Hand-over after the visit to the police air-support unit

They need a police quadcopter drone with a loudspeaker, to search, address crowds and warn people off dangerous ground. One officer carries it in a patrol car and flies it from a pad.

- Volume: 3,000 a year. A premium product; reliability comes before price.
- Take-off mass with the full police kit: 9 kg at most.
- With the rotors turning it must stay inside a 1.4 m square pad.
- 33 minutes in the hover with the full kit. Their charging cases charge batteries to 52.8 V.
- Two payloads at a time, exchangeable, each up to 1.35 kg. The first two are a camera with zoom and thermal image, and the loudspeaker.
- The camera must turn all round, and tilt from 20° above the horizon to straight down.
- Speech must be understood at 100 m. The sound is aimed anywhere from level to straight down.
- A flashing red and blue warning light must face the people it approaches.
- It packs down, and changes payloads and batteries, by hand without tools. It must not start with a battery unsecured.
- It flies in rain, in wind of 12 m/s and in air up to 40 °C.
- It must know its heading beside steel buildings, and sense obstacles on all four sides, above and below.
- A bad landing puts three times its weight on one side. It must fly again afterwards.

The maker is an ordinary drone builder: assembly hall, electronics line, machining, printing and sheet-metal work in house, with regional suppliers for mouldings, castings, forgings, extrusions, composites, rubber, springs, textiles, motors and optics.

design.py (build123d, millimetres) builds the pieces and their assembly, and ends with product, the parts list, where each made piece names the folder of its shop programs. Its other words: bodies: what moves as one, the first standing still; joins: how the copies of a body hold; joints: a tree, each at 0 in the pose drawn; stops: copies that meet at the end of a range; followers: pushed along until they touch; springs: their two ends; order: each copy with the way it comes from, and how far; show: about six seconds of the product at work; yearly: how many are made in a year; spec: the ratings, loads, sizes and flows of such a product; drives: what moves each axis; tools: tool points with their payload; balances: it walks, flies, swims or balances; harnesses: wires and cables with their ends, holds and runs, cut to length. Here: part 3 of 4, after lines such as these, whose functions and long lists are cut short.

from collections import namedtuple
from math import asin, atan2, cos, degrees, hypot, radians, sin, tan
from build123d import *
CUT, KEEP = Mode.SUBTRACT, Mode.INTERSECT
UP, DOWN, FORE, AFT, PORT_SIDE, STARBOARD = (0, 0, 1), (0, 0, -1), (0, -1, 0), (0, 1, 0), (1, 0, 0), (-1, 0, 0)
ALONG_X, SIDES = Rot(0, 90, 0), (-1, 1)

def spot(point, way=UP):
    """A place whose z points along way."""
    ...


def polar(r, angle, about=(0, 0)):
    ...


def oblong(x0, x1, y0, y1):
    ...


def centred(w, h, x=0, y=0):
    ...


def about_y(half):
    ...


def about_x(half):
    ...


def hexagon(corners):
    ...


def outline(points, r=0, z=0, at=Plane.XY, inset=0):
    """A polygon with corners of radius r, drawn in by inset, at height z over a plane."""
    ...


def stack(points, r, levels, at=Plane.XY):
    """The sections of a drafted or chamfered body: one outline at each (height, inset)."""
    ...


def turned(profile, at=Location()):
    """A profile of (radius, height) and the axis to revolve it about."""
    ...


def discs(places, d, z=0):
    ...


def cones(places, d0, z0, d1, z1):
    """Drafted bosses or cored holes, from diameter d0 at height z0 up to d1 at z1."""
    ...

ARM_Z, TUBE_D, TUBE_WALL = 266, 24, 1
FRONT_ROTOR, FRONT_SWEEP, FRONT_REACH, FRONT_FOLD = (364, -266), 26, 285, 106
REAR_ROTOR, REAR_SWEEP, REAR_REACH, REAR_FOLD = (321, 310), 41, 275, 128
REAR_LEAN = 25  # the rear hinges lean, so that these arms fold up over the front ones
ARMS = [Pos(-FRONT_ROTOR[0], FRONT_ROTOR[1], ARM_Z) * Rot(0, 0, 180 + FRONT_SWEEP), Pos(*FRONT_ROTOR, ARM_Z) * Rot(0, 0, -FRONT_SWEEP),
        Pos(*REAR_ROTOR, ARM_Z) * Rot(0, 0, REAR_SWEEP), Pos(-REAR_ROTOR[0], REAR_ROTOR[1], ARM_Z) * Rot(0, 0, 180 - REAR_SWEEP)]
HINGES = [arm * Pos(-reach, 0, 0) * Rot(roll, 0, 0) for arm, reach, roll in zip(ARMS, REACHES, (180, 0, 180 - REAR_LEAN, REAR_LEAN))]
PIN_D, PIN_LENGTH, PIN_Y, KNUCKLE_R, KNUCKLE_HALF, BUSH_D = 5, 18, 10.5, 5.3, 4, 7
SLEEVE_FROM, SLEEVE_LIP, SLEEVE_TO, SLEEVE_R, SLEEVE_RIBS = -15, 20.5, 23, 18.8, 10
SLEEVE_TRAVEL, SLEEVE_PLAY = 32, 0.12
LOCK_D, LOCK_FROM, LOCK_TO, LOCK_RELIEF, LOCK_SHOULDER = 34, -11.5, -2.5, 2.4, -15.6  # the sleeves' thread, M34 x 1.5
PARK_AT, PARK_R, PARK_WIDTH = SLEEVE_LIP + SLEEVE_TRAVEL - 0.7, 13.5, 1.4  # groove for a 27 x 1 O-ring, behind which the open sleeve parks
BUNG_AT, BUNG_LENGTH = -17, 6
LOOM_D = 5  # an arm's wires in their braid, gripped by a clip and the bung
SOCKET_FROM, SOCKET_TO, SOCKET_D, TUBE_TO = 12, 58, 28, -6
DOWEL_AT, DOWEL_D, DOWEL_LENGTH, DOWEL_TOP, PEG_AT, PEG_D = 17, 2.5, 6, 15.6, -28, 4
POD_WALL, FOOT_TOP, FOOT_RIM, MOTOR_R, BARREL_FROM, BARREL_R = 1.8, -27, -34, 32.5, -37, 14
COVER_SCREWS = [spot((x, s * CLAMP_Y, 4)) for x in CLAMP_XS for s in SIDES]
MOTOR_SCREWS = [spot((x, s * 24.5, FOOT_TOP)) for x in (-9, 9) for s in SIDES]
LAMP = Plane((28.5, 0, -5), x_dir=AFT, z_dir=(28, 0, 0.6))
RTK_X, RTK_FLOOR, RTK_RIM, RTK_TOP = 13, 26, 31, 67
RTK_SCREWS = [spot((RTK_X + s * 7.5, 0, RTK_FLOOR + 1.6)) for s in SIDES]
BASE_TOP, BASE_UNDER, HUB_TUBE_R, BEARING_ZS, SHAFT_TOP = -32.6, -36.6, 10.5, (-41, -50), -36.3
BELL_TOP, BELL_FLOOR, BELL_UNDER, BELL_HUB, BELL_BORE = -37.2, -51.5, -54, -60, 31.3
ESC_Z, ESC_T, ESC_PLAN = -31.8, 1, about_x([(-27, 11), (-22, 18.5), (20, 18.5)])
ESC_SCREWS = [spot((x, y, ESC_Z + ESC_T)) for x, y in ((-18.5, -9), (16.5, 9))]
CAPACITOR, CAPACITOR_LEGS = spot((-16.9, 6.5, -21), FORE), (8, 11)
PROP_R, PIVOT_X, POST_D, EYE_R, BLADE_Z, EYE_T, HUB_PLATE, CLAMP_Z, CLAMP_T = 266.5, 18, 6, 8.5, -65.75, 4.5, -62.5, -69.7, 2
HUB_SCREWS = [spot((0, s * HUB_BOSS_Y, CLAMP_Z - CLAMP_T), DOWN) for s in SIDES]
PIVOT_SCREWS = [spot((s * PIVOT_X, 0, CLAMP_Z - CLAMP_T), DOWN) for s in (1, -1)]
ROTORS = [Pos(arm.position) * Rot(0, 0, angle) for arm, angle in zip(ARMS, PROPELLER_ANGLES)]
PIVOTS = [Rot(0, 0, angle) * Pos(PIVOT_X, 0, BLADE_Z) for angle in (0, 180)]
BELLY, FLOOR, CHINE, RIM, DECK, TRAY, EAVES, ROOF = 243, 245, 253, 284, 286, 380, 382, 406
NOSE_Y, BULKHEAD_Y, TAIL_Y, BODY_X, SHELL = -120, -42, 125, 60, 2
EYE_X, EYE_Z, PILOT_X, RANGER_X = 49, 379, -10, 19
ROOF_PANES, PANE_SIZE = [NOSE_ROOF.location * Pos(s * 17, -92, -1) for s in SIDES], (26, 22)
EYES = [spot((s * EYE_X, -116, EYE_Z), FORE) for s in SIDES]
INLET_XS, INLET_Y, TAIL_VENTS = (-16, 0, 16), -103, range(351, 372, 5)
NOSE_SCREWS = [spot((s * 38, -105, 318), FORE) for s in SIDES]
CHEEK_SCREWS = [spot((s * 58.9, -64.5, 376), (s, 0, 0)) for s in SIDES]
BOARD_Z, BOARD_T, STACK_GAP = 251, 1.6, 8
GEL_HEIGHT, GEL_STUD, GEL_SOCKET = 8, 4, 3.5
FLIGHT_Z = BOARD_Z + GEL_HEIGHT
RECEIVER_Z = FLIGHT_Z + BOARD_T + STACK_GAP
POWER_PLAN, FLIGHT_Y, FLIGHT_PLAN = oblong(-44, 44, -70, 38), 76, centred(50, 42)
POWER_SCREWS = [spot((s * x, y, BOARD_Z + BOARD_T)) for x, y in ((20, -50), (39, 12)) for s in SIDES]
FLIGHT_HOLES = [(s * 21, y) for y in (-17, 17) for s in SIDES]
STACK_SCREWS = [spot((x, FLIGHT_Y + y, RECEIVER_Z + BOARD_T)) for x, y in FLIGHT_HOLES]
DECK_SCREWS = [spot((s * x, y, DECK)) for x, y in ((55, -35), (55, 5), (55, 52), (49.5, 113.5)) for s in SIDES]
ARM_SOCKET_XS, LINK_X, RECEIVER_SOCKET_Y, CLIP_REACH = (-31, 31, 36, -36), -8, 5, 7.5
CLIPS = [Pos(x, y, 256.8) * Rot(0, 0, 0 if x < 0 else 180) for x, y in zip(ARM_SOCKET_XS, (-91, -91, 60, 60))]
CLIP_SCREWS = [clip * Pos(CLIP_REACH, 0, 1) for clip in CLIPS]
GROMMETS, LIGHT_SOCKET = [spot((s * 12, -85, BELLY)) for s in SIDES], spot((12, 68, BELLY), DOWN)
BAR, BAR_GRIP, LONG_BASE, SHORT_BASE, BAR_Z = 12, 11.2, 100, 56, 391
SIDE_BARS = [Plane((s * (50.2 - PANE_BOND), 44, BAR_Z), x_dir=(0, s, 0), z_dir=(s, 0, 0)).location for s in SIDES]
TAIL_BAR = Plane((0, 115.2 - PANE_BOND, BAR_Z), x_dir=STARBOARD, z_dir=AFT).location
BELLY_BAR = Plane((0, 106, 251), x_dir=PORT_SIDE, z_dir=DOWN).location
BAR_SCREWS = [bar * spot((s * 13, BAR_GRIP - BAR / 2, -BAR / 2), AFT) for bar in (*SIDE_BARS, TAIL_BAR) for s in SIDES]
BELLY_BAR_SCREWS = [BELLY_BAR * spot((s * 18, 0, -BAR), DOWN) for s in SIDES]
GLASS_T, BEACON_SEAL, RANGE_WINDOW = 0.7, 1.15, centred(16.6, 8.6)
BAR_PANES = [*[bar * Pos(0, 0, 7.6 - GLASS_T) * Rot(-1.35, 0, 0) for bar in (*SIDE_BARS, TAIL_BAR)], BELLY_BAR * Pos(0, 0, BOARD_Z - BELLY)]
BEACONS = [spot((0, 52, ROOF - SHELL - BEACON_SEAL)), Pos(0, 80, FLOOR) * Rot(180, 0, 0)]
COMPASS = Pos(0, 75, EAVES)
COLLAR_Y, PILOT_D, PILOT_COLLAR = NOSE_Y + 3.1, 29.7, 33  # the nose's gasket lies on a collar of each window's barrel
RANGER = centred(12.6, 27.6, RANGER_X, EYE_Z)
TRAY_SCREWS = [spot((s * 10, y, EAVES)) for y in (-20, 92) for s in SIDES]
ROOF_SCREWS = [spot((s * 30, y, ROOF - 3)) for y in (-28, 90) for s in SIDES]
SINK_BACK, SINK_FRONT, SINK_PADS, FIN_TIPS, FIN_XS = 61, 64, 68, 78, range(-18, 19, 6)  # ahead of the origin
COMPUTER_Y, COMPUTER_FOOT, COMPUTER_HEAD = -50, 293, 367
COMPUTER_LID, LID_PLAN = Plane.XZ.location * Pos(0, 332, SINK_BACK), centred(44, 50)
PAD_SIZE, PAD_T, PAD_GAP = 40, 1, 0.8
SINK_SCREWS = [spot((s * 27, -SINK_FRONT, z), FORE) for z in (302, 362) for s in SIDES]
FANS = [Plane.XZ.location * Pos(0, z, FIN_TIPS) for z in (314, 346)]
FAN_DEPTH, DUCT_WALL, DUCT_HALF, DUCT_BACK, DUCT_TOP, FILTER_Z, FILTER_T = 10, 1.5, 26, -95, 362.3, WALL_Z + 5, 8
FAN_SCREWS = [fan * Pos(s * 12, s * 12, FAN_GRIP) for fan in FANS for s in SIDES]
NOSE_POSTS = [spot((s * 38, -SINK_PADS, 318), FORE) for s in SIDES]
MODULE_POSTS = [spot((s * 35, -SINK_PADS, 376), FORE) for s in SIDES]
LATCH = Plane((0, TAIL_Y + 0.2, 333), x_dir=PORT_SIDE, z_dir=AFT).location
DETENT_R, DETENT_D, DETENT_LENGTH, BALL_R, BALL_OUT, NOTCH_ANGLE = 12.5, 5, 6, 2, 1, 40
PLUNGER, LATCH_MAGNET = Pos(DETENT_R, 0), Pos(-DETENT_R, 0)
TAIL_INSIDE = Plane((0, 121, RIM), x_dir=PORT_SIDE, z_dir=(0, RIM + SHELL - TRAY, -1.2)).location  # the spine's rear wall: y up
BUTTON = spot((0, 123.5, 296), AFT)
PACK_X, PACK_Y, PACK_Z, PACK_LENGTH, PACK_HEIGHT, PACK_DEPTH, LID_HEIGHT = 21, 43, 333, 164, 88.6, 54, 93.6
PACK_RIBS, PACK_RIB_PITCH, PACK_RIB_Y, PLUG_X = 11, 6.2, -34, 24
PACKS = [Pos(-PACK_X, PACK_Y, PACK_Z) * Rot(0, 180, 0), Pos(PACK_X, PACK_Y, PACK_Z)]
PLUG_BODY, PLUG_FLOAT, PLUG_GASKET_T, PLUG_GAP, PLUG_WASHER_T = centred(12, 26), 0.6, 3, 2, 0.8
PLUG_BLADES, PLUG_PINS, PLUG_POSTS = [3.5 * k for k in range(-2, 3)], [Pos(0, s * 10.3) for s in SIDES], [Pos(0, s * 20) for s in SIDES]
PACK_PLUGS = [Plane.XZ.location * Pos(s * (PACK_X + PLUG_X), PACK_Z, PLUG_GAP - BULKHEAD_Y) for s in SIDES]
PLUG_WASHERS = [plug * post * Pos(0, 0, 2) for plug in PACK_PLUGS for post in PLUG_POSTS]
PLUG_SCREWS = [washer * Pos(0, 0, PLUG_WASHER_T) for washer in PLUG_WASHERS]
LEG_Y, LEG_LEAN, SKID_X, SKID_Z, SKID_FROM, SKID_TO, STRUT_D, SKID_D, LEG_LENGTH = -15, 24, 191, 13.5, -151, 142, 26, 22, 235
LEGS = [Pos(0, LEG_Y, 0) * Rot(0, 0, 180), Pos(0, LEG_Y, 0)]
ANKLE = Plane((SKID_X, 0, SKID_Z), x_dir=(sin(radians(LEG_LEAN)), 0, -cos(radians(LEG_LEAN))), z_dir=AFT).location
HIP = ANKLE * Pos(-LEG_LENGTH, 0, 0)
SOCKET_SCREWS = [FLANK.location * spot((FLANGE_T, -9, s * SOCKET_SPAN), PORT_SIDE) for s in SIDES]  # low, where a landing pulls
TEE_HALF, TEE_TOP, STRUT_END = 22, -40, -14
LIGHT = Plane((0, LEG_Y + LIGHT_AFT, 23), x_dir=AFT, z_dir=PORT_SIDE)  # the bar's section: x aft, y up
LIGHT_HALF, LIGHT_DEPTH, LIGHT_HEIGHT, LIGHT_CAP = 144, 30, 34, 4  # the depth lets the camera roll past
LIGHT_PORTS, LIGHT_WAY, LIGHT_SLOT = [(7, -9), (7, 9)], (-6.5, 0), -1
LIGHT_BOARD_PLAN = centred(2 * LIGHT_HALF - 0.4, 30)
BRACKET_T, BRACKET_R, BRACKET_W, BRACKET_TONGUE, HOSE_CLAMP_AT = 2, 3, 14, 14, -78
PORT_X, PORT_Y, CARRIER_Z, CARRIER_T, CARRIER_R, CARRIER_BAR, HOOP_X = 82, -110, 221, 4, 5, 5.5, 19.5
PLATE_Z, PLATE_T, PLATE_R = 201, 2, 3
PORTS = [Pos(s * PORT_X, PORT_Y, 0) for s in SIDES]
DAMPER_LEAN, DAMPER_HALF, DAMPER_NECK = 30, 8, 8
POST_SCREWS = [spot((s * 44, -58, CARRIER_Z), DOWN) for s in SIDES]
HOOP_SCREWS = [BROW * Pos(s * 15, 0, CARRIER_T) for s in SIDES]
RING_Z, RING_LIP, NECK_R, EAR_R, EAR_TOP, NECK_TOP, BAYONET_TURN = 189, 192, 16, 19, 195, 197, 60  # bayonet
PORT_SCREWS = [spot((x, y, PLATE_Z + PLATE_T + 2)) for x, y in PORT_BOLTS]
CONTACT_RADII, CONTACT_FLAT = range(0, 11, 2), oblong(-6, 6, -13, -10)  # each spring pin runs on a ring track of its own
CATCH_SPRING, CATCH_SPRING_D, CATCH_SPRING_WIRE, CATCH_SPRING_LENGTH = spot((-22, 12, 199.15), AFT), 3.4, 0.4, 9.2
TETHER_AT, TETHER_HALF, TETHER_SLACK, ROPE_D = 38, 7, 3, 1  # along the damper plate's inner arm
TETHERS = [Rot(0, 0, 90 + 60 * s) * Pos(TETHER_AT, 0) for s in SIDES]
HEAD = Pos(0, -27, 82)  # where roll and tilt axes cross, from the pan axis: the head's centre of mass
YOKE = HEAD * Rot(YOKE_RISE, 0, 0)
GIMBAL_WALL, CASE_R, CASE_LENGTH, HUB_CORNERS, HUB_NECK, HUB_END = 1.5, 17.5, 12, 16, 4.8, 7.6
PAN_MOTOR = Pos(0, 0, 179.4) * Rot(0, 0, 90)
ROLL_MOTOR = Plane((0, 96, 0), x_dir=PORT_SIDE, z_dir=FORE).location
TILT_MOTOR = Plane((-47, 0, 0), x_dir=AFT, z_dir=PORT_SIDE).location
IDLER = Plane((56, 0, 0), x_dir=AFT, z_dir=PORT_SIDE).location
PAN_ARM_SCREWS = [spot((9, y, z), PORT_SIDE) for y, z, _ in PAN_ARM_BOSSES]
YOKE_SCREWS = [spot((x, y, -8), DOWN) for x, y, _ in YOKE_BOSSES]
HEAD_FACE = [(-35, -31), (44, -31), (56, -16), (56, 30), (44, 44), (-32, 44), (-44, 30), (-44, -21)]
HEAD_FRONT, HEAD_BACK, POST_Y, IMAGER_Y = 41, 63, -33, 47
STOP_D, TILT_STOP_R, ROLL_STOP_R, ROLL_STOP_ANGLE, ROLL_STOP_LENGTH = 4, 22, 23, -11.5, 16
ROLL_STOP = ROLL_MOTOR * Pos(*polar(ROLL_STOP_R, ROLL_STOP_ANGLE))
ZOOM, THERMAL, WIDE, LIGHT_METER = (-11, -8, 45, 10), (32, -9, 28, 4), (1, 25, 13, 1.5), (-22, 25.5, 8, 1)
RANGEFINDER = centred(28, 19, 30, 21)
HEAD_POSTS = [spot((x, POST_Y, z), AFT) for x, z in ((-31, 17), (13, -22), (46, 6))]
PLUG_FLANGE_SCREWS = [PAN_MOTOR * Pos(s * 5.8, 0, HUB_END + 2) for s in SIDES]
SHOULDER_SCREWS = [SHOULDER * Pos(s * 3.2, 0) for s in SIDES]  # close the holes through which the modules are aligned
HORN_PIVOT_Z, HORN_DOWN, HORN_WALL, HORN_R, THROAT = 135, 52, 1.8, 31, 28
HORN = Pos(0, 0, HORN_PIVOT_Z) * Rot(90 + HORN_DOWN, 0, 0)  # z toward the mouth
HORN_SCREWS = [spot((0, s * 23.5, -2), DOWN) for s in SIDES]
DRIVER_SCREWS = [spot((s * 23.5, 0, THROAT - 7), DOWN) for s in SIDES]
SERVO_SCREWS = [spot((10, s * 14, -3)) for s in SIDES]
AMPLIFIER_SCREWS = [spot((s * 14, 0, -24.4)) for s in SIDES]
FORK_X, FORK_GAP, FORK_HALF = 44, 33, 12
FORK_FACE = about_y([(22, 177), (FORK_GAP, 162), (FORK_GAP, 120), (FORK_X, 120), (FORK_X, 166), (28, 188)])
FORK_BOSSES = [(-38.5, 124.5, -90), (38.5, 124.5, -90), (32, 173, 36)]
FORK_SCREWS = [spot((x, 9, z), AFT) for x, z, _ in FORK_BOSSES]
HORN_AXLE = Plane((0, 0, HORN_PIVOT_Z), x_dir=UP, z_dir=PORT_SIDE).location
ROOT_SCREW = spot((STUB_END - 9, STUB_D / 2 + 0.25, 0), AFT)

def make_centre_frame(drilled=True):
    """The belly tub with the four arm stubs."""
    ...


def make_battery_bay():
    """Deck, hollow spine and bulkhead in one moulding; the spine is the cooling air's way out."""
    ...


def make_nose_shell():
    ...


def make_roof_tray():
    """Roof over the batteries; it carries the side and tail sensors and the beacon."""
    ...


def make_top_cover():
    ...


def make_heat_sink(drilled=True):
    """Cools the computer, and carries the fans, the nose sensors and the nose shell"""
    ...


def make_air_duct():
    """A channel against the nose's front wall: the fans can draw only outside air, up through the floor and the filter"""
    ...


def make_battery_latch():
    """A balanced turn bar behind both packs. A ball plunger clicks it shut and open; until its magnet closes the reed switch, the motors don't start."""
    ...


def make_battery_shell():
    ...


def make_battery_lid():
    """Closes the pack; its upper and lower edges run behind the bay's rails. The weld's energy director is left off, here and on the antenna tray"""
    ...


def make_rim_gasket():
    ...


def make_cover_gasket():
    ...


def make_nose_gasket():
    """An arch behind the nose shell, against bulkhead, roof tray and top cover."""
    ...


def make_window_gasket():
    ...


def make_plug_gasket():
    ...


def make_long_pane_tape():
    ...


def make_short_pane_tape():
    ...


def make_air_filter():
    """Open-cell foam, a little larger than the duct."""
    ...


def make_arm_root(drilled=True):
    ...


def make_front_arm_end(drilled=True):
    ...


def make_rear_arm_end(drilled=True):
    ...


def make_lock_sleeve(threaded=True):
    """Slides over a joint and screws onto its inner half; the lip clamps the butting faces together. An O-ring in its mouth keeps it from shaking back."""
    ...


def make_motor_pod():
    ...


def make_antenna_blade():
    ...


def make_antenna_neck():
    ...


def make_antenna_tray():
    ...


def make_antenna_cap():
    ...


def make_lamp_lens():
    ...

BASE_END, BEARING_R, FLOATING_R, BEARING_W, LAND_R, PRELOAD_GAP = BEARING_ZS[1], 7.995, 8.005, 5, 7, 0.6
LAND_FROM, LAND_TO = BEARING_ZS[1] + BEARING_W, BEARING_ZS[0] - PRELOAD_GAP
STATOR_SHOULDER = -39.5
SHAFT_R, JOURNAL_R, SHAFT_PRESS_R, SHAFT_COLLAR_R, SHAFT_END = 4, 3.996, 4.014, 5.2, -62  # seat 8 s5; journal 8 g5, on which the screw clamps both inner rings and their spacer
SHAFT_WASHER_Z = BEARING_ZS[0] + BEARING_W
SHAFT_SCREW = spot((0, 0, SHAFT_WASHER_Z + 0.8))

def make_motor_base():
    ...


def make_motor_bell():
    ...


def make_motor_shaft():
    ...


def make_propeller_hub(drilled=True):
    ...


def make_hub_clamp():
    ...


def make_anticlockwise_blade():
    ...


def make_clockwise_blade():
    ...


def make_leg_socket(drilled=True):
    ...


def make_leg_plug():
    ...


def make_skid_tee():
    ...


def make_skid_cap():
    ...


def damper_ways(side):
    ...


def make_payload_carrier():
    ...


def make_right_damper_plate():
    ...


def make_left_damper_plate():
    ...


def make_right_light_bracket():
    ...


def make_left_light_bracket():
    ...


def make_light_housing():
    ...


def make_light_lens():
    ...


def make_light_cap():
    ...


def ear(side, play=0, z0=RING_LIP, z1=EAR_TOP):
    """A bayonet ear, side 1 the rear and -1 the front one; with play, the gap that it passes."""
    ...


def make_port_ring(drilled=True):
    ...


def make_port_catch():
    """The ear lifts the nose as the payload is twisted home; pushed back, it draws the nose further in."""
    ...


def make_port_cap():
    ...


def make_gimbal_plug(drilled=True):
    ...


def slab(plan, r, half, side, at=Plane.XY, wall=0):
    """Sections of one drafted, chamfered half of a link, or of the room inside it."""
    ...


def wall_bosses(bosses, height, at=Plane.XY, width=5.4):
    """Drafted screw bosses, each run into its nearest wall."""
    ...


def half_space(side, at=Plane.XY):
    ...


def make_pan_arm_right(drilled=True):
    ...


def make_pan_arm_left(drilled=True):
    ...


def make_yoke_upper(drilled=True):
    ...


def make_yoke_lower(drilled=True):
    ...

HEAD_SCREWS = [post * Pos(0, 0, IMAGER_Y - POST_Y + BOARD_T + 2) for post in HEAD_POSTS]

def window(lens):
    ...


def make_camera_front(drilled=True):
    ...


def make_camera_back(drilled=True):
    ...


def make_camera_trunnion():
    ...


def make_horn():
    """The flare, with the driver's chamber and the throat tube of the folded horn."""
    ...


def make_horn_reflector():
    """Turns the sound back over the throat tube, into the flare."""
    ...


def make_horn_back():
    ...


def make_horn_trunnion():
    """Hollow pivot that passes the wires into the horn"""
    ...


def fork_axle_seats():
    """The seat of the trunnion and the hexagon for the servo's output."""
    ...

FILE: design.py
def fork(side):
    """One half of the horn's fork, with half of the bayonet: side 1 the front, -1 the back."""
    with BuildPart() as half:
        revolve(*turned([(0, 176.2), (19, 176.8), (19.5, 178), (19.5, RING_Z - 0.3), (NECK_R + 1, RING_Z - 0.05), (NECK_R, RING_Z + 0.1), (NECK_R, NECK_TOP), (0, NECK_TOP)]))
        add(ear(-side))
        extrude(*half_space(-side, Plane.XZ), mode=CUT)
        loft(slab(FORK_FACE, 4, FORK_HALF, side, Plane.XZ), ruled=True)
        loft(slab(FORK_FACE, 4, FORK_HALF, side, Plane.XZ, 1.6), ruled=True, mode=CUT)
        revolve(*turned([(0, 178), (17.6, 178.5), (17.6, RING_Z - 2), (13, RING_Z - 1.8), (13, NECK_TOP - 1.6), (14.1, NECK_TOP - 1.6), (14.1, NECK_TOP), (0, NECK_TOP)]), mode=CUT)
        with BuildPart():
            add(wall_bosses(FORK_BOSSES[:2], side * FORK_HALF, Plane.XZ, 14) + wall_bosses(FORK_BOSSES[2:], side * FORK_HALF, Plane.XZ))
            loft(slab(FORK_FACE, 4, FORK_HALF, side, Plane.XZ, 0.8), ruled=True, mode=KEEP)
        if side < 0:
            add(cones(FORK_SCREWS, 4.5, 0, 4.7, 4) + cones(FORK_SCREWS, 2.4, -9, 2.7, 0), mode=CUT)
        else:
            extrude(discs(FORK_SCREWS, 1.8), -17, mode=CUT)
        add(fork_axle_seats(), mode=CUT)
        extrude(discs([HORN_AXLE], 13.4, -34.8), -1.7, mode=CUT)
    return half.part


def make_fork_front():
    return fork(1)


def make_fork_back():
    return fork(-1)


# ---------------------------------------------------------------- circuit boards, bare
def bare_board(plan, t, holes=(), d=0):
    with BuildPart() as board:
        extrude(outline(plan, 2), t)
        if holes:
            extrude(discs([Pos(*p) for p in holes], d), t, mode=CUT)
    return board.part


POWER_HOLES, ESC_HOLES = [[tuple(p.position)[:2] for p in screws] for screws in (POWER_SCREWS, ESC_SCREWS)]


def make_power_board():
    with BuildPart() as board:
        add(bare_board(POWER_PLAN, BOARD_T, POWER_HOLES, 3.2))
        extrude(discs([Pos(x, y) for x, y in zip(ARM_SOCKET_XS, (-65.4, -65.4, 33.4, 33.4))], 3), BOARD_T, mode=CUT)  # pegs of the Micro-Fit sockets
    return board.part


def make_flight_board():
    return bare_board(FLIGHT_PLAN, BOARD_T, FLIGHT_HOLES, 2.7)


def make_speed_controller():
    return bare_board(ESC_PLAN, ESC_T, ESC_HOLES, 2.2)


def make_light_board():
    return bare_board(LIGHT_BOARD_PLAN, BOARD_T)


# ---------------------------------------------------------------- standard parts
HEADS = {"ISO4762": {2: (3.8, 2), 2.5: (4.5, 2.5), 3: (5.5, 3), 4: (7, 4)}, "ISO7380": {3: (5.7, 1.65), 4: (7.6, 2.2)},
         "ISO7045": {2: (4, 1.6)}, "TAPPING": {2.2: (4.2, 1.8), 2.9: (5.5, 2.4)}}


def make_screw(standard):
    kind, size = standard.split()
    d, length = map(float, size.lstrip("M").split("x"))
    across, high = HEADS[kind][d]
    tip_r, tip = (0.1 * d, 0.8 * d) if kind == "TAPPING" else (0.38 * d, 0.12 * d)
    crown = [(across / 2, 0.9 * high), (0.45 * across, high)] if kind == "ISO4762" else [(across / 2, 0.35 * high), (0.42 * across, 0.72 * high), (0.27 * across, high)]
    with BuildPart() as screw:
        revolve(*turned([(0, -length), (tip_r, -length), (d / 2, tip - length), (d / 2, 0), (across / 2, 0), *crown, (0, high)]))
        extrude(outline(hexagon(0.8 * d), z=high), -0.55 * high, mode=CUT)
    return screw.part


def make_ring(bore, outside, length):
    """A washer, spacer, bush, bearing ring or length of tube."""
    with BuildPart() as ring:
        revolve(*turned(oblong(bore / 2, outside / 2, 0, length)))
    return ring.part


def make_arm_tube(reach, lean):
    """In its arm's frame. The dowel's holes go through both walls, to either side of the hinge's lean, so that one tube serves left and right."""
    with BuildPart() as tube:
        revolve(*turned(oblong(TUBE_D / 2 - TUBE_WALL, TUBE_D / 2, SOCKET_FROM - reach, TUBE_TO), ALONG_X))
        for angle in {-lean, lean}:
            extrude(discs([Pos(DOWEL_AT - reach, 0) * Rot(angle, 0, 0)], DOWEL_D + 0.1), TUBE_D, both=True, mode=CUT)
        extrude(discs([Pos(PEG_AT, 0)], PEG_D), -TUBE_D, mode=CUT)
    return tube.part


def make_round_ring(bore, cord):
    with BuildPart() as ring:
        Torus((bore + cord) / 2, cord / 2)
    return ring.part


def make_snap_ring(bore, wire):
    with BuildPart() as ring:
        Torus((bore + wire) / 2, wire / 2)
        extrude(outline(oblong(0, bore, -1.5, 1.5)), wire, both=True, mode=CUT)
    return ring.part


def make_standoff(d, length, stud):
    with BuildPart() as post:
        extrude(outline(hexagon(2 * d)), length)
        extrude(discs([Location()], d), -stud)
        extrude(discs([Location()], d, length), -8, mode=CUT)
    return post.part


def make_grommet():
    with BuildPart() as grommet:
        revolve(*turned([(3.6, -1.2), (6, -1.2), (6, 0), (4.55, 0), (4.55, 2), (6, 2), (6, 3.2), (3.6, 3.2), (3.2, 2), (3.2, 0)]))
    return grommet.part


def make_bung(bore):
    with BuildPart() as bung:
        revolve(*turned([(bore / 2, 0), (3.4, 0), (3.7, 0.6), (3.7, LIGHT_CAP), (4.5, LIGHT_CAP), (4, LIGHT_CAP + 1.2), (bore / 2, LIGHT_CAP + 1.2)]))
    return bung.part


def make_cable_clip():
    with BuildPart() as clip:
        extrude(outline(oblong(2, CLIP_REACH + 3.5, -3, 3), 1), 1, both=True)
        extrude(discs([Rot(90, 0, 0)], LOOM_D + 2), 3, both=True)
        extrude(discs([Rot(90, 0, 0)], LOOM_D), 3, both=True, mode=CUT)
        extrude(discs([Pos(CLIP_REACH, 0)], 3.2), 1, both=True, mode=CUT)
    return clip.part


def make_wire_clip():
    with BuildPart() as clip:
        extrude(outline(centred(6, 6), 1), 0.8)
        extrude(discs([spot((0, 0, WIRE_CLIP_Z), AFT)], 4), 2, both=True)
        extrude(discs([spot((0, 0, WIRE_CLIP_Z), AFT)], 2.4), 2, both=True, mode=CUT)
    return clip.part


def make_damper():
    neck, top, low = DAMPER_NECK / 2, DAMPER_HALF + CARRIER_T, -DAMPER_HALF - PLATE_T
    with BuildPart() as damper:
        revolve(*turned([(0, low - 2), (6, low - 2), (6, low), (neck, low), (neck, -DAMPER_HALF), (5.6, -DAMPER_HALF), (5.6, DAMPER_HALF), (neck, DAMPER_HALF),
                         (neck, top), (6, top), (6, top + 1.8), (1.6, top + 2.8), (1.6, top + 8), (2.3, top + 8.5), (2, top + 11), (0, top + 11)]))
        Sphere(7.7)
    return damper.part


def make_tether():
    """A loop of wire rope, closed by a ferrule; it lies on the carrier and hangs slack under the damper plate."""
    top, low = CARRIER_Z + CARRIER_T + ROPE_D / 2, PLATE_Z - TETHER_SLACK - ROPE_D / 2
    loop = outline(oblong(-TETHER_HALF, TETHER_HALF, low, top), 4, at=Plane.YZ).outer_wire()
    with BuildPart() as tether:
        sweep(discs([spot(loop @ 0, loop % 0)], ROPE_D), loop)
        extrude(discs([Pos(0, TETHER_HALF, (top + low) / 2)], 3), 3, both=True)
    return tether.part


def make_clamp_band():
    r, flat, half = STRUT_D / 2, STRUT_D / 2 + BRACKET_T, BRACKET_W / 2
    with BuildPart() as clamp:
        for grow, mode in ((0.7, Mode.ADD), (0, CUT)):
            with BuildSketch():
                Circle(r + grow)
                add(outline(about_y([polar(r + grow - 0.02, 27), (half + grow * 0.6, flat + grow)])))
            extrude(amount=4, both=True, mode=mode)
    return clamp.part


def make_clamp_worm():
    axis = -STRUT_D / 2 - 4.2
    with BuildPart() as worm:
        revolve(*turned([(0, -8), (3.5, -8), (3.5, 8), (2, 8), (2, 22), (0, 22)], spot((axis, 0, 0), AFT)))
        extrude(outline(about_x([(19, 2), (24, 9), (30, 9)]), 1.5, axis, Plane.YZ), 0.8, both=True)
        with BuildSketch():  # the housing's saddle on the band
            add(outline(oblong(axis, 0, -3, 3)))
            Circle(STRUT_D / 2 + 0.7, mode=CUT)
        extrude(amount=4, both=True)
    return worm.part


def make_stator():
    with BuildPart() as stator:
        with BuildSketch(Plane.XY.offset(STATOR_SHOULDER)):
            Circle(28)
            Circle(HUB_TUBE_R + 0.02, mode=CUT)
            with PolarLocations(27.5, 24):
                Rectangle(4, 1.6, mode=CUT)
        extrude(amount=-9)
        revolve(*turned([(15, -49), (16, -50.5), (25, -50.5), (26, -49), (26, -39), (25, -37.6), (16, -37.6), (15, -39)]))
    return stator.part


def make_esc_pad():
    with BuildPart() as pad:
        extrude(outline(ESC_PLAN, 2, BASE_TOP), ESC_Z - BASE_TOP)
        extrude(discs(ESC_SCREWS, 2.6), -3, mode=CUT)
    return pad.part


def make_link_antenna():
    with BuildPart() as strip:
        extrude(outline(centred(7, 56), 1), 0.8)
    return strip.part


def make_satellite_antenna():
    with BuildPart() as antenna:
        revolve(*turned([(0, 0), (13.6, 0), (13.6, 5), (11, 6), (11, 31), (0, 31)]))
    return antenna.part


def lens_barrel(d, z0, z1):
    """A lens barrel with a stepped, sunk front."""
    r = d / 2
    return [(0, z0), (r, z0), (r, z1), (0.86 * r, z1), (0.7 * r, z1 - 0.2 * r), (0.56 * r, z1 - 0.2 * r), (0.42 * r, z1 - 0.38 * r), (0.3 * r, z1 - 0.38 * r), (0, z1 - 0.32 * r)]


def make_vision_bar(base):
    with BuildPart() as bar:
        extrude(outline(centred(base + 14, BAR), 2), -BAR)
        extrude(outline(centred(16, 8), 3), 6.4)
        for s in SIDES:
            revolve(*turned(lens_barrel(10, 0, 6.4), Pos(s * base / 2, 0)))
        extrude(discs([Pos(s * 18, 0) for s in SIDES], 2.7), -BAR, mode=CUT)
        extrude(discs([spot((s * 13, 0, -BAR / 2), AFT) for s in SIDES], 2.5), BAR, both=True, mode=CUT)
        extrude(discs([spot((s * 13, BAR_GRIP - BAR / 2, -BAR / 2), AFT) for s in SIDES], 4.8), 1, mode=CUT)
    return bar.part


PILOT = spot((PILOT_X, -98, EYE_Z), FORE)
PILOT_SCREWS = [spot((PILOT_X + s * 7, -88, EYE_Z), AFT) for s in SIDES]
MODULE_SCREWS = [post * Pos(0, 0, 30) for post in MODULE_POSTS]


def make_nose_sensors():
    """Forward and upward stereo pairs, with the forward range sensor."""
    with BuildPart() as module:
        extrude(outline(centred(110, 20, 0, EYE_Z), 3, 88, Plane.XZ), 10)
        for s in SIDES:
            revolve(*turned(lens_barrel(14.6, -5, 16.6), spot((s * EYE_X, -98, EYE_Z), FORE)))
            revolve(*turned(lens_barrel(9, 0, 10), Pos(s * 20, -93, EYE_Z + 10)))
        extrude(outline(RANGER, 6.1, 96, Plane.XZ), 23.4)
        extrude(outline(RANGER, 6.1, -COLLAR_Y, Plane.XZ, -2), -1.5)
        add(cones([spot((RANGER_X, NOSE_Y, EYE_Z + s * 6.5), FORE) for s in SIDES], 7, -3, 10.5, 0), mode=CUT)
        extrude(discs(MODULE_SCREWS, 3.2), -10, mode=CUT)
        extrude(discs(PILOT_SCREWS, 2.2), -10, mode=CUT)
    return module.part


def make_pilot_camera():
    with BuildPart() as camera:
        extrude(outline(centred(19, 19), 2, at=PILOT), 13)
        revolve(*turned(lens_barrel(PILOT_D, 13, 22.2), PILOT))
        revolve(*turned(oblong(PILOT_D / 2 - 1, PILOT_COLLAR / 2, -1.5, 0), spot((PILOT_X, COLLAR_Y, EYE_Z), FORE)))
        extrude(discs(PILOT_SCREWS, 2), -16, mode=CUT)
    return camera.part


def make_computer():
    with BuildPart() as computer:
        extrude(outline(oblong(-31, 31, 297, COMPUTER_HEAD), 2, -COMPUTER_Y, Plane.XZ), BOARD_T)
        extrude(outline(LID_PLAN, 2, at=COMPUTER_LID), -SINK_BACK - COMPUTER_Y)
        extrude(outline(oblong(-23.5, 23.5, 361, COMPUTER_HEAD), 0, -COMPUTER_Y - 4, Plane.XZ), 10)
        extrude(outline(oblong(-23.5, 23.5, COMPUTER_FOOT, 303), 0, -COMPUTER_Y - 4, Plane.XZ), 11)
        extrude(discs(SINK_SCREWS, 3.2), -20, mode=CUT)
    return computer.part


def make_fan():
    with BuildPart() as fan:
        with BuildSketch():
            RectangleRounded(30, 30, 3)
            Circle(14, mode=CUT)
            Circle(7)
            with PolarLocations(10.5, 7):
                Rectangle(9, 2, rotation=25)
            with GridLocations(24, 24, 2, 2):
                Circle(1.4, mode=CUT)
        extrude(amount=10)
    return fan.part


def make_receiver():
    with BuildPart() as receiver:
        add(bare_board(FLIGHT_PLAN, BOARD_T, FLIGHT_HOLES, 2.7))
        extrude(outline(centred(24, 22), 1), BOARD_T + 3)
        extrude(outline(centred(5, 11, 22.5, RECEIVER_SOCKET_Y)), BOARD_T + 4.4)
    return receiver.part


def make_beacon():
    with BuildPart() as beacon:
        revolve(*turned([(0, -7), (7.5, -7), (7.5, 0), (5.5, 0), (5.5, 12), (0, 12)]))
        fillet(beacon.edges().filter_by(GeomType.CIRCLE).sort_by(Axis.Z)[-1], 4)
    return beacon.part


def make_power_button():
    with BuildPart() as button:
        revolve(*turned([(0, -12), (6, -12), (6, 0), (7.5, 0), (7, 1.5), (4.5, 1.5), (4.5, 2.2), (0, 2.2)]))
    return button.part

def make_button_nut():
    with BuildPart() as nut:
        extrude(outline(hexagon(16.2)), 2)
        extrude(discs([Location()], 12), 2, mode=CUT)
    return nut.part


def make_arm_lamp():
    with BuildPart() as lamp:
        extrude(outline(centred(9, 31), 1), -0.8)
        extrude([outline(centred(5, 5, 0, y)) for y in (-9, 0, 9)], 1.1)
    return lamp.part


def make_battery_plug():
    with BuildPart() as plug:
        extrude(outline(centred(20, 51), 3), 2)
        loft(stack(PLUG_BODY, 1, [(-7.2, 0.5), (-6.2, 0), (11, 0)]), ruled=True)
        extrude([outline(centred(8, 1, 0, y)) for y in PLUG_BLADES], -15.4)  # VBAT, CANH, KEY, CANL, GND to an upright pack
        for pin in PLUG_PINS:
            revolve(*turned([(0, -19.5), (0.5, -19.5), (1.5, -17), (1.5, 0), (0, 0)], pin))
        extrude(discs(PLUG_POSTS, 5 + 2 * PLUG_FLOAT), 2, mode=CUT)
    return plug.part


def make_cell_pack():
    socket = Plane.XZ.location * Pos(PLUG_X, 0, 79.6)
    with BuildPart() as cells:
        extrude(outline(centred(156, 78), 4, 2, Plane.YZ), 42)
        extrude(outline(PLUG_BODY, 1, at=socket), -14)
        extrude([outline(centred(8.4, 1.2, 0, y), at=socket) for y in PLUG_BLADES], -9, mode=CUT)
        extrude(discs([socket * pin for pin in PLUG_PINS], 3.1), -13, mode=CUT)
    return cells.part


def make_plunger_body():
    with BuildPart() as body:
        extrude(discs([Location()], DETENT_D), DETENT_LENGTH)
        extrude(discs([Location()], 2 * BALL_R + 0.06), 2 * BALL_R, mode=CUT)
    return body.part


def make_plunger_ball():
    with BuildPart() as ball:
        with Locations((0, 0, BALL_R - BALL_OUT)):
            Sphere(BALL_R)
    return ball.part


def make_slab(width, height, thickness, corner=1):
    """A pane, a pad, a patch of mesh or a potted sensor."""
    with BuildPart() as plate:
        extrude(outline(centred(width, height), corner), thickness)
    return plate.part


def make_gel_mount():
    with BuildPart() as mount:
        revolve(*turned([(0, -GEL_STUD), (1.25, -GEL_STUD), (1.25, 0), (3.5, 0), (3.5, GEL_HEIGHT), (0, GEL_HEIGHT)]))
        extrude(discs([Location()], 2.5, GEL_HEIGHT), -GEL_SOCKET, mode=CUT)
    return mount.part


def make_light_socket():
    with BuildPart() as socket:
        extrude(outline(hexagon(12.7)), 2)
        extrude(discs([Location()], 8), 5, both=True)
    return socket.part


def make_bulk_capacitor():
    x, y, z = CAPACITOR.position
    with BuildPart() as capacitor:
        extrude(discs([CAPACITOR], 10), 20)
        for s, leg in zip(SIDES, CAPACITOR_LEGS):
            knee, foot = z + s * 2.5, ESC_Z + ESC_T
            wire = [(y, knee - 0.3), (leg - 0.3, knee - 0.3), (leg - 0.3, foot), (leg + 0.3, foot), (leg + 0.3, knee + 0.3), (y, knee + 0.3)]
            extrude(outline(wire, 0, x, Plane.YZ), 0.3, both=True)
            extrude(outline(centred(1.8, 2, x, leg), z=foot), 0.5)  # the leg's end, bent flat in its solder
    return capacitor.part


def make_port_contacts():
    with BuildPart() as block:
        revolve(*turned([(0, NECK_TOP + 1), (11, NECK_TOP + 1), (11, PLATE_Z + PLATE_T), (12.5, PLATE_Z + PLATE_T), (12.5, PLATE_Z + PLATE_T + 12), (0, PLATE_Z + PLATE_T + 12)]))
        extrude(discs([Pos(r, 0, NECK_TOP) for r in CONTACT_RADII], 1.2), 1)  # spring pins, pressed in
        extrude(outline(CONTACT_FLAT, z=NECK_TOP), PLATE_Z + PLATE_T - NECK_TOP, mode=CUT)
    return block.part


def make_motor_case():
    with BuildPart() as case:
        revolve(*turned(oblong(4.6, CASE_R - 0.02, -CASE_LENGTH, 0)))
    return case.part


def make_motor_hub(bore):
    with BuildPart() as hub:
        revolve(*turned([(0, -CASE_LENGTH), (4.55, -CASE_LENGTH), (4.55, HUB_NECK), (9.5, HUB_NECK), (9.5, HUB_END), (0, HUB_END)]))
        extrude(outline(hexagon(HUB_CORNERS), z=0.1), HUB_NECK)
        if bore:
            extrude(discs([Location()], bore), 15, both=True, mode=CUT)
        else:
            extrude(discs([Pos(s * 5.8, 0, HUB_END) for s in SIDES], 2), -5.5, mode=CUT)
    return hub.part


def make_camera_module(lens, barrel_length, body, length):
    with BuildPart() as module:
        revolve(*turned(lens_barrel(lens[2], -barrel_length, lens[3] - 0.6)))
        extrude(outline(centred(body, body), 3, -barrel_length), barrel_length - length)
    return module.part


def make_rangefinder():
    with BuildPart() as module:
        extrude(outline(RANGEFINDER, 3, HEAD_FRONT - 0.5, Plane.XZ), -36)
    return module.part


def make_imaging_board():
    with BuildPart() as board:
        extrude(outline(HEAD_FACE, 8, -IMAGER_Y, Plane.XZ, 4), -BOARD_T)
        extrude(outline(centred(30, 26, -10, -8), 1, -IMAGER_Y, Plane.XZ), 3)
        extrude(outline(oblong(-24, 40, 26, 32), 0, -IMAGER_Y, Plane.XZ), 4)
        extrude(discs(HEAD_SCREWS, 2.7), -5, mode=CUT)
    return board.part


def make_horn_driver():
    with BuildPart() as driver:
        revolve(*turned([(0, 9), (17, 9), (17, 18), (19.5, 18), (19.5, THROAT), (6.5, THROAT), (5, THROAT - 3), (0, THROAT - 3)]))
        extrude(outline(centred(54, 8), 3.5, THROAT - 7), 2)
        extrude(discs(DRIVER_SCREWS, 2.5), -2, mode=CUT)
    return driver.part


def make_amplifier():
    with BuildPart() as amplifier:
        extrude(outline(centred(35, 21), 3, -24.4), -BOARD_T)
        extrude(outline(centred(21, 19), 1, -24.4), 3)
        extrude(discs(AMPLIFIER_SCREWS, 2.5), -2, mode=CUT)
    return amplifier.part


def make_servo_case():
    with BuildPart() as case:
        extrude(outline(oblong(-1, 27, -10, 10), 2), 5, both=True)
        extrude(outline(centred(7, 34, 10), 3, -5), 2)
        extrude(discs(SERVO_SCREWS, 2.5), -2, mode=CUT)
        extrude(discs([ALONG_X], 8.05, 21), 6, mode=CUT)
    return case.part


def make_servo_output():
    with BuildPart() as output:
        extrude(discs([Location()], 8, 21), FORK_GAP - 21.1)
        extrude(outline(hexagon(7), z=FORK_GAP - 0.1), 4)
    return output.part


# ---------------------------------------------------------------- places of the copies
HORN_PORT, CAMERA_PORT = PORTS
HIPS, ANKLES = [leg * HIP for leg in LEGS], [leg * ANKLE for leg in LEGS]
LIGHT_ENDS = [LIGHT.location * Rot(a, 0, 0) * Pos(0, 0, LIGHT_HALF) for a in (180, 0)]
BRACKETS = [Plane((s * (LIGHT_HALF + LIGHT_CAP), LEG_Y, LIGHT.origin.Z), x_dir=UP, z_dir=(s, 0, 0)).location for s in SIDES]
STRIP = Plane((5 + POD_WALL + 0.03, 0, 54), x_dir=AFT, z_dir=(62.2, 0, -2)).location
DAMPER_PLACES = [port * Pos(*polar(r, a), z) * Rot(0, 0, a) * Rot(0, DAMPER_LEAN, 0) for port, s in zip(PORTS, SIDES) for a, r, z in damper_ways(s)]
BEARING_PLACES = [arm * Pos(0, 0, z) for arm in ARMS for z in BEARING_ZS]
REED = TAIL_INSIDE * Pos(-DETENT_R, PACK_Z - RIM - 4)
WIRE_CLIP_Z = 2.2
WIRE_CLIPS = [CAMERA_PORT * YOKE * Plane((-63.22, 38, 4), x_dir=(0.55, 0, 8.4), z_dir=(8.4, 0, -0.55)).location,
              HORN_PORT * Plane((-42.12, -4, 158), x_dir=(-0.55, 8.4, 0), z_dir=(8.4, 0.55, 0)).location]


def each(frames, places):
    return [frame * place for frame in frames for place in places]


HOSE_CLAMPS = each(ANKLES, [Pos(HOSE_CLAMP_AT, 0, 0) * ALONG_X])
# Every machine screw is bought with a locking patch on its thread, which its standard's name can't say
SCREWS = {
    "Power board screw": ("ISO4762 M3x6", POWER_SCREWS),
    "Stack screw": ("ISO4762 M2.5x14", STACK_SCREWS),
    "Clip screw": ("ISO7380 M3x8", CLIP_SCREWS),
    "Belly sensor screw": ("ISO4762 M2.5x16", BELLY_BAR_SCREWS),
    "Deck screw": ("ISO7380 M3x8", DECK_SCREWS),
    "Battery plug screw": ("TAPPING 2.2x6.5", PLUG_SCREWS),
    "Heat sink screw": ("TAPPING 2.9x22", SINK_SCREWS),
    "Fan screw": ("ISO4762 M2.5x16", FAN_SCREWS),
    "Pilot camera screw": ("ISO4762 M2x14", PILOT_SCREWS),
    "Nose sensor screw": ("ISO4762 M3x16", MODULE_SCREWS),
    "Nose screw": ("ISO4762 M3x8", NOSE_SCREWS),
    "Cheek screw": ("ISO7380 M3x6", CHEEK_SCREWS),
    "Tray screw": ("TAPPING 2.9x9.5", TRAY_SCREWS),
    "Roof sensor screw": ("TAPPING 2.2x16", BAR_SCREWS),
    "Top cover screw": ("TAPPING 2.2x9.5", ROOF_SCREWS),
    "Latch screw": ("TAPPING 2.9x13", [LATCH * Pos(0, 0, 3.5)]),
    "Root screw": ("ISO7380 M3x6", each(HINGES, [ROOT_SCREW])),
    "Motor screw": ("ISO7380 M3x10", each(ARMS, MOTOR_SCREWS)),
    "Controller screw": ("ISO7045 M2x5", each(ARMS, ESC_SCREWS)),
    "Pod screw": ("TAPPING 2.2x9.5", each(ARMS, COVER_SCREWS)),
    "Antenna tray screw": ("TAPPING 2.2x6.5", each(ARMS[2:], RTK_SCREWS)),
    "Shaft screw": ("ISO7380 M4x8", each(ROTORS, [SHAFT_SCREW])),
    "Hub screw": ("ISO7380 M3x16", each(ROTORS, HUB_SCREWS)),
    "Pivot screw": ("ISO7380 M3x10", each(ROTORS, PIVOT_SCREWS)),
    "Socket screw": ("ISO4762 M4x12", each(LEGS, SOCKET_SCREWS)),
    "Light bar screw": ("TAPPING 2.9x16", each(LIGHT_ENDS, [Pos(*p, LIGHT_CAP + BRACKET_T) for p in LIGHT_PORTS])),
    "Hoop screw": ("ISO4762 M3x10", HOOP_SCREWS),
    "Carrier screw": ("ISO4762 M3x10", POST_SCREWS),
    "Port screw": ("ISO4762 M2.5x10", each(PORTS, PORT_SCREWS)),
    "Gimbal plug screw": ("ISO7045 M2x6", each([CAMERA_PORT], PLUG_FLANGE_SCREWS)),
    "Pan arm screw": ("ISO4762 M2x14", each([CAMERA_PORT], PAN_ARM_SCREWS)),
    "Yoke screw": ("ISO4762 M2x14", each([CAMERA_PORT * YOKE], YOKE_SCREWS)),
    "Camera screw": ("ISO4762 M2.5x10", each([CAMERA_PORT * HEAD], HEAD_SCREWS)),
    "Access screw": ("ISO7045 M2x3", each([CAMERA_PORT * HEAD], SHOULDER_SCREWS)),
    "Horn screw": ("TAPPING 2.2x9.5", each([HORN_PORT * HORN], HORN_SCREWS)),
    "Driver screw": ("TAPPING 2.2x6.5", each([HORN_PORT * HORN], DRIVER_SCREWS)),
    "Servo screw": ("TAPPING 2.2x6.5", each([HORN_PORT * HORN], SERVO_SCREWS)),
    "Amplifier screw": ("TAPPING 2.2x6.5", each([HORN_PORT * HORN], AMPLIFIER_SCREWS)),
    "Fork screw": ("TAPPING 2.2x16", each([HORN_PORT], FORK_SCREWS)),
}


def screws(name):
    standard, places = SCREWS[name]
    return placed(make_screw(standard), places)


def placed(piece, places):
    return [place * piece for place in places]


if __name__ == "__main__":
    head, yoke_frame, horn_frame = CAMERA_PORT * HEAD, CAMERA_PORT * YOKE, HORN_PORT * HORN
    gimbal_motors = [yoke_frame * ROLL_MOTOR, yoke_frame * TILT_MOTOR]
    assembly = Compound(children=[
        Location() * make_centre_frame(),  # Centre frame-1
        Location() * make_battery_bay(),  # Battery bay-1
        Location() * make_nose_shell(),  # Nose shell-1
        Location() * make_roof_tray(),  # Roof tray-1
        Location() * make_top_cover(),  # Top cover-1
        Location() * make_heat_sink(),  # Heat sink-1
        Location() * make_computer(),  # Computer-1
        COMPUTER_LID * Pos(0, 0, PAD_GAP - PAD_T) * make_slab(PAD_SIZE, PAD_SIZE, PAD_T),  # Computer pad-1
        Location() * make_nose_sensors(),  # Nose sensors-1
        Location() * make_pilot_camera(),  # Pilot camera-1
        *placed(make_fan(), FANS),  # Fan
        *placed(make_standoff(3, 35, 6), NOSE_POSTS),  # Nose standoff
        *placed(make_standoff(3, 20, 6), MODULE_POSTS),  # Sensor standoff
        *placed(make_slab(*PANE_SIZE, 1, 3), ROOF_PANES),  # Roof pane
        *placed(make_slab(LONG_BASE + 14, 14, GLASS_T), BAR_PANES[:2]),  # Long pane
        *placed(make_slab(SHORT_BASE + 14, 14, GLASS_T), BAR_PANES[2:]),  # Short pane
        *placed(make_long_pane_tape(), each(BAR_PANES[:2], [Pos(0, 0, GLASS_T)])),  # Long pane tape
        BAR_PANES[2] * Pos(0, 0, GLASS_T) * make_short_pane_tape(),  # Short pane tape-1
        *placed(make_ring(0, 14.9, 1), each(EYES, [Pos(0, 0, -1)])),  # Eye pane
        Location() * make_air_duct(),  # Air duct-1
        Pos(0, 0, FILTER_Z) * make_air_filter(),  # Air filter-1
        TAIL_INSIDE * Pos(0, TAIL_VENTS[2] - RIM) * make_slab(29, 28, 0.3),  # Vent mesh-1
        Pos(0, 0, RIM) * make_rim_gasket(),  # Rim gasket-1
        Pos(0, 0, EAVES) * make_cover_gasket(),  # Cover gasket-1
        Plane.XZ.offset(-BULKHEAD_Y).location * make_nose_gasket(),  # Nose gasket-1
        Plane.XZ.offset(-COLLAR_Y).location * make_window_gasket(),  # Window gasket-1
        *placed(make_plug_gasket(), each(PACK_PLUGS, [Pos(0, 0, -PLUG_GAP)])),  # Plug gasket
        BEACONS[0] * Pos(0, 0, BEACON_SEAL / 2) * make_round_ring(11, 1.5),  # Beacon O-ring-1
        COMPASS * make_slab(22, 20, 5),  # Compass-1
        LIGHT_SOCKET * make_light_socket(),  # Light socket-1
        *placed(make_vision_bar(LONG_BASE), SIDE_BARS),  # Long vision bar
        *placed(make_vision_bar(SHORT_BASE), [TAIL_BAR, BELLY_BAR]),  # Short vision bar
        *placed(make_beacon(), BEACONS),  # Beacon
        BUTTON * make_power_button(),  # Power button-1
        BUTTON * Pos(0, 0, -4.75) * make_button_nut(),  # Button nut-1
        Pos(0, 0, BOARD_Z) * make_power_board(),  # Power board-1
        Pos(0, FLIGHT_Y, FLIGHT_Z) * make_flight_board(),  # Flight board-1
        *placed(make_gel_mount(), [Pos(x, FLIGHT_Y + y, BOARD_Z) for x, y in FLIGHT_HOLES]),  # Gel mount
        Pos(0, FLIGHT_Y, RECEIVER_Z) * make_receiver(),  # Satellite receiver-1
        *placed(make_ring(2.7, 5, STACK_GAP), each(STACK_SCREWS, [Pos(0, 0, -BOARD_T - STACK_GAP)])),  # Stack spacer
        *placed(make_cable_clip(), CLIPS),  # Cable clip
        *placed(make_wire_clip(), WIRE_CLIPS),  # Wire clip
        *placed(make_grommet(), GROMMETS),  # Grommet
        *placed(make_battery_plug(), PACK_PLUGS),  # Battery plug
        *placed(make_ring(2.7, 8, PLUG_WASHER_T), PLUG_WASHERS),  # Plug washer
        *placed(make_battery_shell(), PACKS),  # Battery shell
        *placed(make_battery_lid(), PACKS),  # Battery lid
        *placed(make_cell_pack(), PACKS),  # Cell pack
        LATCH * make_battery_latch(),  # Battery latch-1
        LATCH * Pos(0, 0, 2.1) * make_ring(7.2, 11, 0.5),  # Latch wave washer-1
        LATCH * Pos(0, 0, 2.7) * make_ring(3.2, 12, 0.8),  # Latch washer-1
        LATCH * PLUNGER * make_plunger_body(),  # Plunger body-1
        LATCH * PLUNGER * make_plunger_ball(),  # Plunger ball-1
        LATCH * LATCH_MAGNET * make_ring(0, DETENT_D, DETENT_LENGTH),  # Latch magnet-1
        REED * make_slab(5, 14, 3),  # Latch switch-1
        *placed(make_arm_root(), HINGES),  # Arm root
        *placed(make_front_arm_end(), HINGES[:2]),  # Front arm end
        *placed(make_rear_arm_end(), HINGES[2:]),  # Rear arm end
        *placed(make_ring(0, PIN_D, PIN_LENGTH), each(HINGES, [Pos(0, PIN_Y, -PIN_LENGTH / 2)])),  # Hinge pin
        *placed(make_ring(PIN_D + 0.04, BUSH_D + 0.06, 2 * KNUCKLE_HALF), each(HINGES, [Pos(0, PIN_Y, -KNUCKLE_HALF)])),  # Hinge bush
        *placed(make_lock_sleeve(), HINGES + HIPS),  # Lock sleeve
        *placed(make_round_ring(32, 1.5), each(HINGES + HIPS, [Pos(LOCK_FROM - LOCK_RELIEF / 2, 0, 0) * ALONG_X])),  # Sleeve O-ring
        *placed(make_round_ring(2 * PARK_R, 1), each(HINGES, [Pos(PARK_AT, 0, 0) * ALONG_X])),  # Parking ring
        *placed(make_ring(0, DOWEL_D, DOWEL_LENGTH), each(HINGES, [Pos(DOWEL_AT, 0, DOWEL_TOP - DOWEL_LENGTH)])),  # Tube dowel
        *placed(make_snap_ring(SOCKET_D - 0.5, 1.2), each(HINGES, [Pos(SLEEVE_TO + SLEEVE_TRAVEL + 0.6, 0, 0) * ALONG_X])),  # Snap ring
        *placed(make_arm_tube(FRONT_REACH, 0), ARMS[:2]),  # Front arm tube
        *placed(make_arm_tube(REAR_REACH, REAR_LEAN), ARMS[2:]),  # Rear arm tube
        *placed(make_ring(LOOM_D, TUBE_D - 2 * TUBE_WALL + 0.8, BUNG_LENGTH), each(ARMS, [Pos(BUNG_AT, 0, 0) * ALONG_X])),  # Tube bung
        *placed(make_motor_pod(), ARMS),  # Motor pod
        *placed(make_antenna_blade(), ARMS[:2]),  # Antenna blade
        *placed(make_link_antenna(), each(ARMS[:2], [STRIP])),  # Link antenna
        *placed(make_antenna_neck(), ARMS[2:]),  # Antenna neck
        *placed(make_antenna_tray(), ARMS[2:]),  # Antenna tray
        *placed(make_antenna_cap(), ARMS[2:]),  # Antenna cap
        *placed(make_satellite_antenna(), each(ARMS[2:], [Pos(RTK_X, 0, RTK_FLOOR + 4)])),  # Satellite antenna
        *placed(make_lamp_lens(), each(ARMS, [LAMP.location])),  # Lamp lens
        *placed(make_arm_lamp(), each(ARMS, [LAMP.offset(-POD_WALL).location])),  # Arm lamp
        *placed(make_speed_controller(), each(ARMS, [Pos(0, 0, ESC_Z)])),  # Speed controller
        *placed(make_esc_pad(), ARMS),  # Thermal pad
        *placed(make_bulk_capacitor(), ARMS),  # Bulk capacitor
        *placed(make_motor_base(), ARMS),  # Motor base
        *placed(make_stator(), ARMS),  # Stator
        *placed(make_ring(10.7, 16, BEARING_W), BEARING_PLACES),  # Motor bearing outer
        *placed(make_ring(2 * SHAFT_R, 10.6, BEARING_W), BEARING_PLACES),  # Motor bearing inner
        *placed(make_ring(8.1, 10, BEARING_ZS[0] - LAND_FROM), each(ARMS, [Pos(0, 0, LAND_FROM)])),  # Bearing spacer
        *placed(make_ring(13, 15.8, PRELOAD_GAP), each(ARMS, [Pos(0, 0, LAND_TO)])),  # Bearing wave washer
        *placed(make_motor_bell(), ROTORS),  # Motor bell
        *placed(make_ring(56.8, 2 * BELL_BORE - 0.04, 12), each(ROTORS, [Pos(0, 0, -50)])),  # Magnet ring
        *placed(make_motor_shaft(), ROTORS),  # Motor shaft
        *placed(make_ring(4.3, 9, 0.8), each(ROTORS, [Pos(0, 0, SHAFT_WASHER_Z)])),  # Shaft washer
        *placed(make_propeller_hub(), ROTORS),  # Propeller hub
        *placed(make_hub_clamp(), ROTORS),  # Hub clamp
        *placed(make_ring(6.4, 14, 1), each(each(ROTORS, PIVOTS), [Pos(0, 0, EYE_T / 2), Pos(0, 0, -EYE_T / 2 - 1)])),  # Blade washer
        *placed(make_ring(6.4, 12, 0.5), each(each(ROTORS, PIVOTS), [Pos(0, 0, CLAMP_Z - BLADE_Z + 0.1)])),  # Blade wave washer
        *placed(make_anticlockwise_blade(), each(ROTORS[0::2], PIVOTS)),  # Anticlockwise blade
        *placed(make_clockwise_blade(), each(ROTORS[1::2], PIVOTS)),  # Clockwise blade
        *placed(make_leg_socket(), LEGS),  # Leg socket
        *placed(make_leg_plug(), HIPS),  # Leg plug
        *placed(make_ring(STRUT_D - 2 * TUBE_WALL, STRUT_D, LEG_LENGTH - SLEEVE_LIP + STRUT_END), each(HIPS, [Pos(SLEEVE_LIP, 0, 0) * ALONG_X])),  # Strut
        *placed(make_skid_tee(), ANKLES),  # Skid tee
        *placed(make_ring(SKID_D - 2 * TUBE_WALL, SKID_D, SKID_TO - SKID_FROM), [spot((s * SKID_X, SKID_FROM, SKID_Z), AFT) for s in SIDES]),  # Skid
        *placed(make_skid_cap(), [spot((s * SKID_X, y, SKID_Z), way) for s in SIDES for y, way in ((SKID_FROM, FORE), (SKID_TO, AFT))]),  # Skid cap
        LIGHT.location * make_light_housing(),  # Light housing-1
        LIGHT.location * Pos(2.6 - LIGHT_DEPTH / 2, 0, 0) * make_light_lens(),  # Light lens-1
        LIGHT.location * Pos(LIGHT_SLOT - 0.15, 0, 0) * Rot(0, -90, 0) * make_light_board(),  # Light board-1
        *placed(make_light_cap(), LIGHT_ENDS),  # Light cap
        LIGHT_ENDS[0] * Pos(*LIGHT_WAY) * make_bung(0),  # Blanking plug-1
        LIGHT_ENDS[1] * Pos(*LIGHT_WAY) * make_bung(4),  # Lead bush-1
        BRACKETS[0] * make_right_light_bracket(),  # Right light bracket-1
        BRACKETS[1] * make_left_light_bracket(),  # Left light bracket-1
        *placed(make_clamp_band(), HOSE_CLAMPS),  # Hose clamp band
        *placed(make_clamp_worm(), HOSE_CLAMPS),  # Hose clamp worm
        Location() * make_payload_carrier(),  # Payload carrier-1
        *placed(make_standoff(3, BELLY - CARRIER_Z - CARRIER_T, 6), each(POST_SCREWS, [Pos(0, 0, CARRIER_Z - BELLY)])),  # Carrier standoff
        *placed(make_damper(), DAMPER_PLACES),  # Damper
        HORN_PORT * make_right_damper_plate(),  # Right damper plate-1
        CAMERA_PORT * make_left_damper_plate(),  # Left damper plate-1
        *placed(make_port_ring(), PORTS),  # Port ring
        *placed(make_port_catch(), PORTS),  # Port catch
        *placed(make_ring(CATCH_SPRING_D - 2 * CATCH_SPRING_WIRE, CATCH_SPRING_D, CATCH_SPRING_LENGTH), each(PORTS, [CATCH_SPRING])),  # Catch spring
        *placed(make_tether(), [port * tether for port, tether in zip(PORTS, TETHERS)]),  # Safety tether
        *placed(make_port_cap(), PORTS),  # Port cap
        *placed(make_port_contacts(), PORTS),  # Port contacts
        *placed(make_ring(0, 28, BOARD_T), each(PORTS, [Pos(0, 0, NECK_TOP - BOARD_T)])),  # Plug contacts
        CAMERA_PORT * make_gimbal_plug(),  # Gimbal plug-1
        CAMERA_PORT * PAN_MOTOR * make_motor_case(),  # Pan motor case-1
        CAMERA_PORT * PAN_MOTOR * make_motor_hub(0),  # Pan motor hub-1
        *placed(make_motor_case(), gimbal_motors),  # Gimbal motor case
        *placed(make_motor_hub(7.4), [gimbal_motors[0], head * TILT_MOTOR]),  # Gimbal motor hub
        CAMERA_PORT * make_pan_arm_right(),  # Pan arm right-1
        CAMERA_PORT * make_pan_arm_left(),  # Pan arm left-1
        yoke_frame * make_yoke_upper(),  # Yoke upper-1
        yoke_frame * make_yoke_lower(),  # Yoke lower-1

        yoke_frame * ROLL_STOP * Pos(0, 0, -ROLL_STOP_LENGTH / 2) * make_ring(0, STOP_D, ROLL_STOP_LENGTH),  # Roll stop pin-1
        head * IDLER * Pos(0, 0, 3.5) * make_ring(8.3, 13, 5),  # Tilt bearing outer-1
        head * IDLER * Pos(0, 0, 3.5) * make_ring(6, 8.2, 5),  # Tilt bearing inner-1
        head * IDLER * make_camera_trunnion(),  # Camera trunnion-1
        head * make_camera_front(),  # Camera front-1
        head * make_camera_back(),  # Camera back-1
        head * window(ZOOM) * make_camera_module(ZOOM, 20, 36, 68),  # Zoom camera-1
        head * window(THERMAL) * make_camera_module(THERMAL, 11, 23, 32),  # Thermal camera-1
        head * window(WIDE) * make_camera_module(WIDE, 8, 14, 15),  # Wide camera-1
        head * window(LIGHT_METER) * Pos(0, 0, -1.5) * make_ring(0, LIGHT_METER[2], 2),  # Meter window-1
        head * make_rangefinder(),  # Rangefinder-1
        head * make_imaging_board(),  # Imaging board-1
        *placed(make_standoff(2.5, IMAGER_Y - POST_Y, 4.5), each([head], HEAD_POSTS)),  # Camera standoff
        HORN_PORT * make_fork_front(),  # Fork front-1
        HORN_PORT * make_fork_back(),  # Fork back-1
        HORN_PORT * HORN_AXLE * make_horn_trunnion(),  # Horn trunnion-1
        HORN_PORT * HORN_AXLE * make_servo_output(),  # Servo output-1
        horn_frame * make_servo_case(),  # Servo case-1
        horn_frame * make_horn(),  # Horn-1
        horn_frame * make_horn_back(),  # Horn back-1
        horn_frame * make_horn_reflector(),  # Horn reflector-1
        horn_frame * make_horn_driver(),  # Horn driver-1
        horn_frame * make_amplifier(),  # Amplifier-1
        *screws("Power board screw"),  # Power board screw
        *screws("Stack screw"),  # Stack screw
        *screws("Clip screw"),  # Clip screw
        *screws("Belly sensor screw"),  # Belly sensor screw
        *screws("Deck screw"),  # Deck screw
        *screws("Battery plug screw"),  # Battery plug screw
        *screws("Heat sink screw"),  # Heat sink screw
        *screws("Fan screw"),  # Fan screw
        *screws("Pilot camera screw"),  # Pilot camera screw
        *screws("Nose sensor screw"),  # Nose sensor screw
        *screws("Nose screw"),  # Nose screw
        *screws("Cheek screw"),  # Cheek screw
        *screws("Tray screw"),  # Tray screw
        *screws("Roof sensor screw"),  # Roof sensor screw
        *screws("Top cover screw"),  # Top cover screw
        *screws("Latch screw"),  # Latch screw
        *screws("Root screw"),  # Root screw
        *screws("Motor screw"),  # Motor screw
        *screws("Controller screw"),  # Controller screw
        *screws("Pod screw"),  # Pod screw
        *screws("Antenna tray screw"),  # Antenna tray screw
        *screws("Shaft screw"),  # Shaft screw
        *screws("Hub screw"),  # Hub screw
        *screws("Pivot screw"),  # Pivot screw
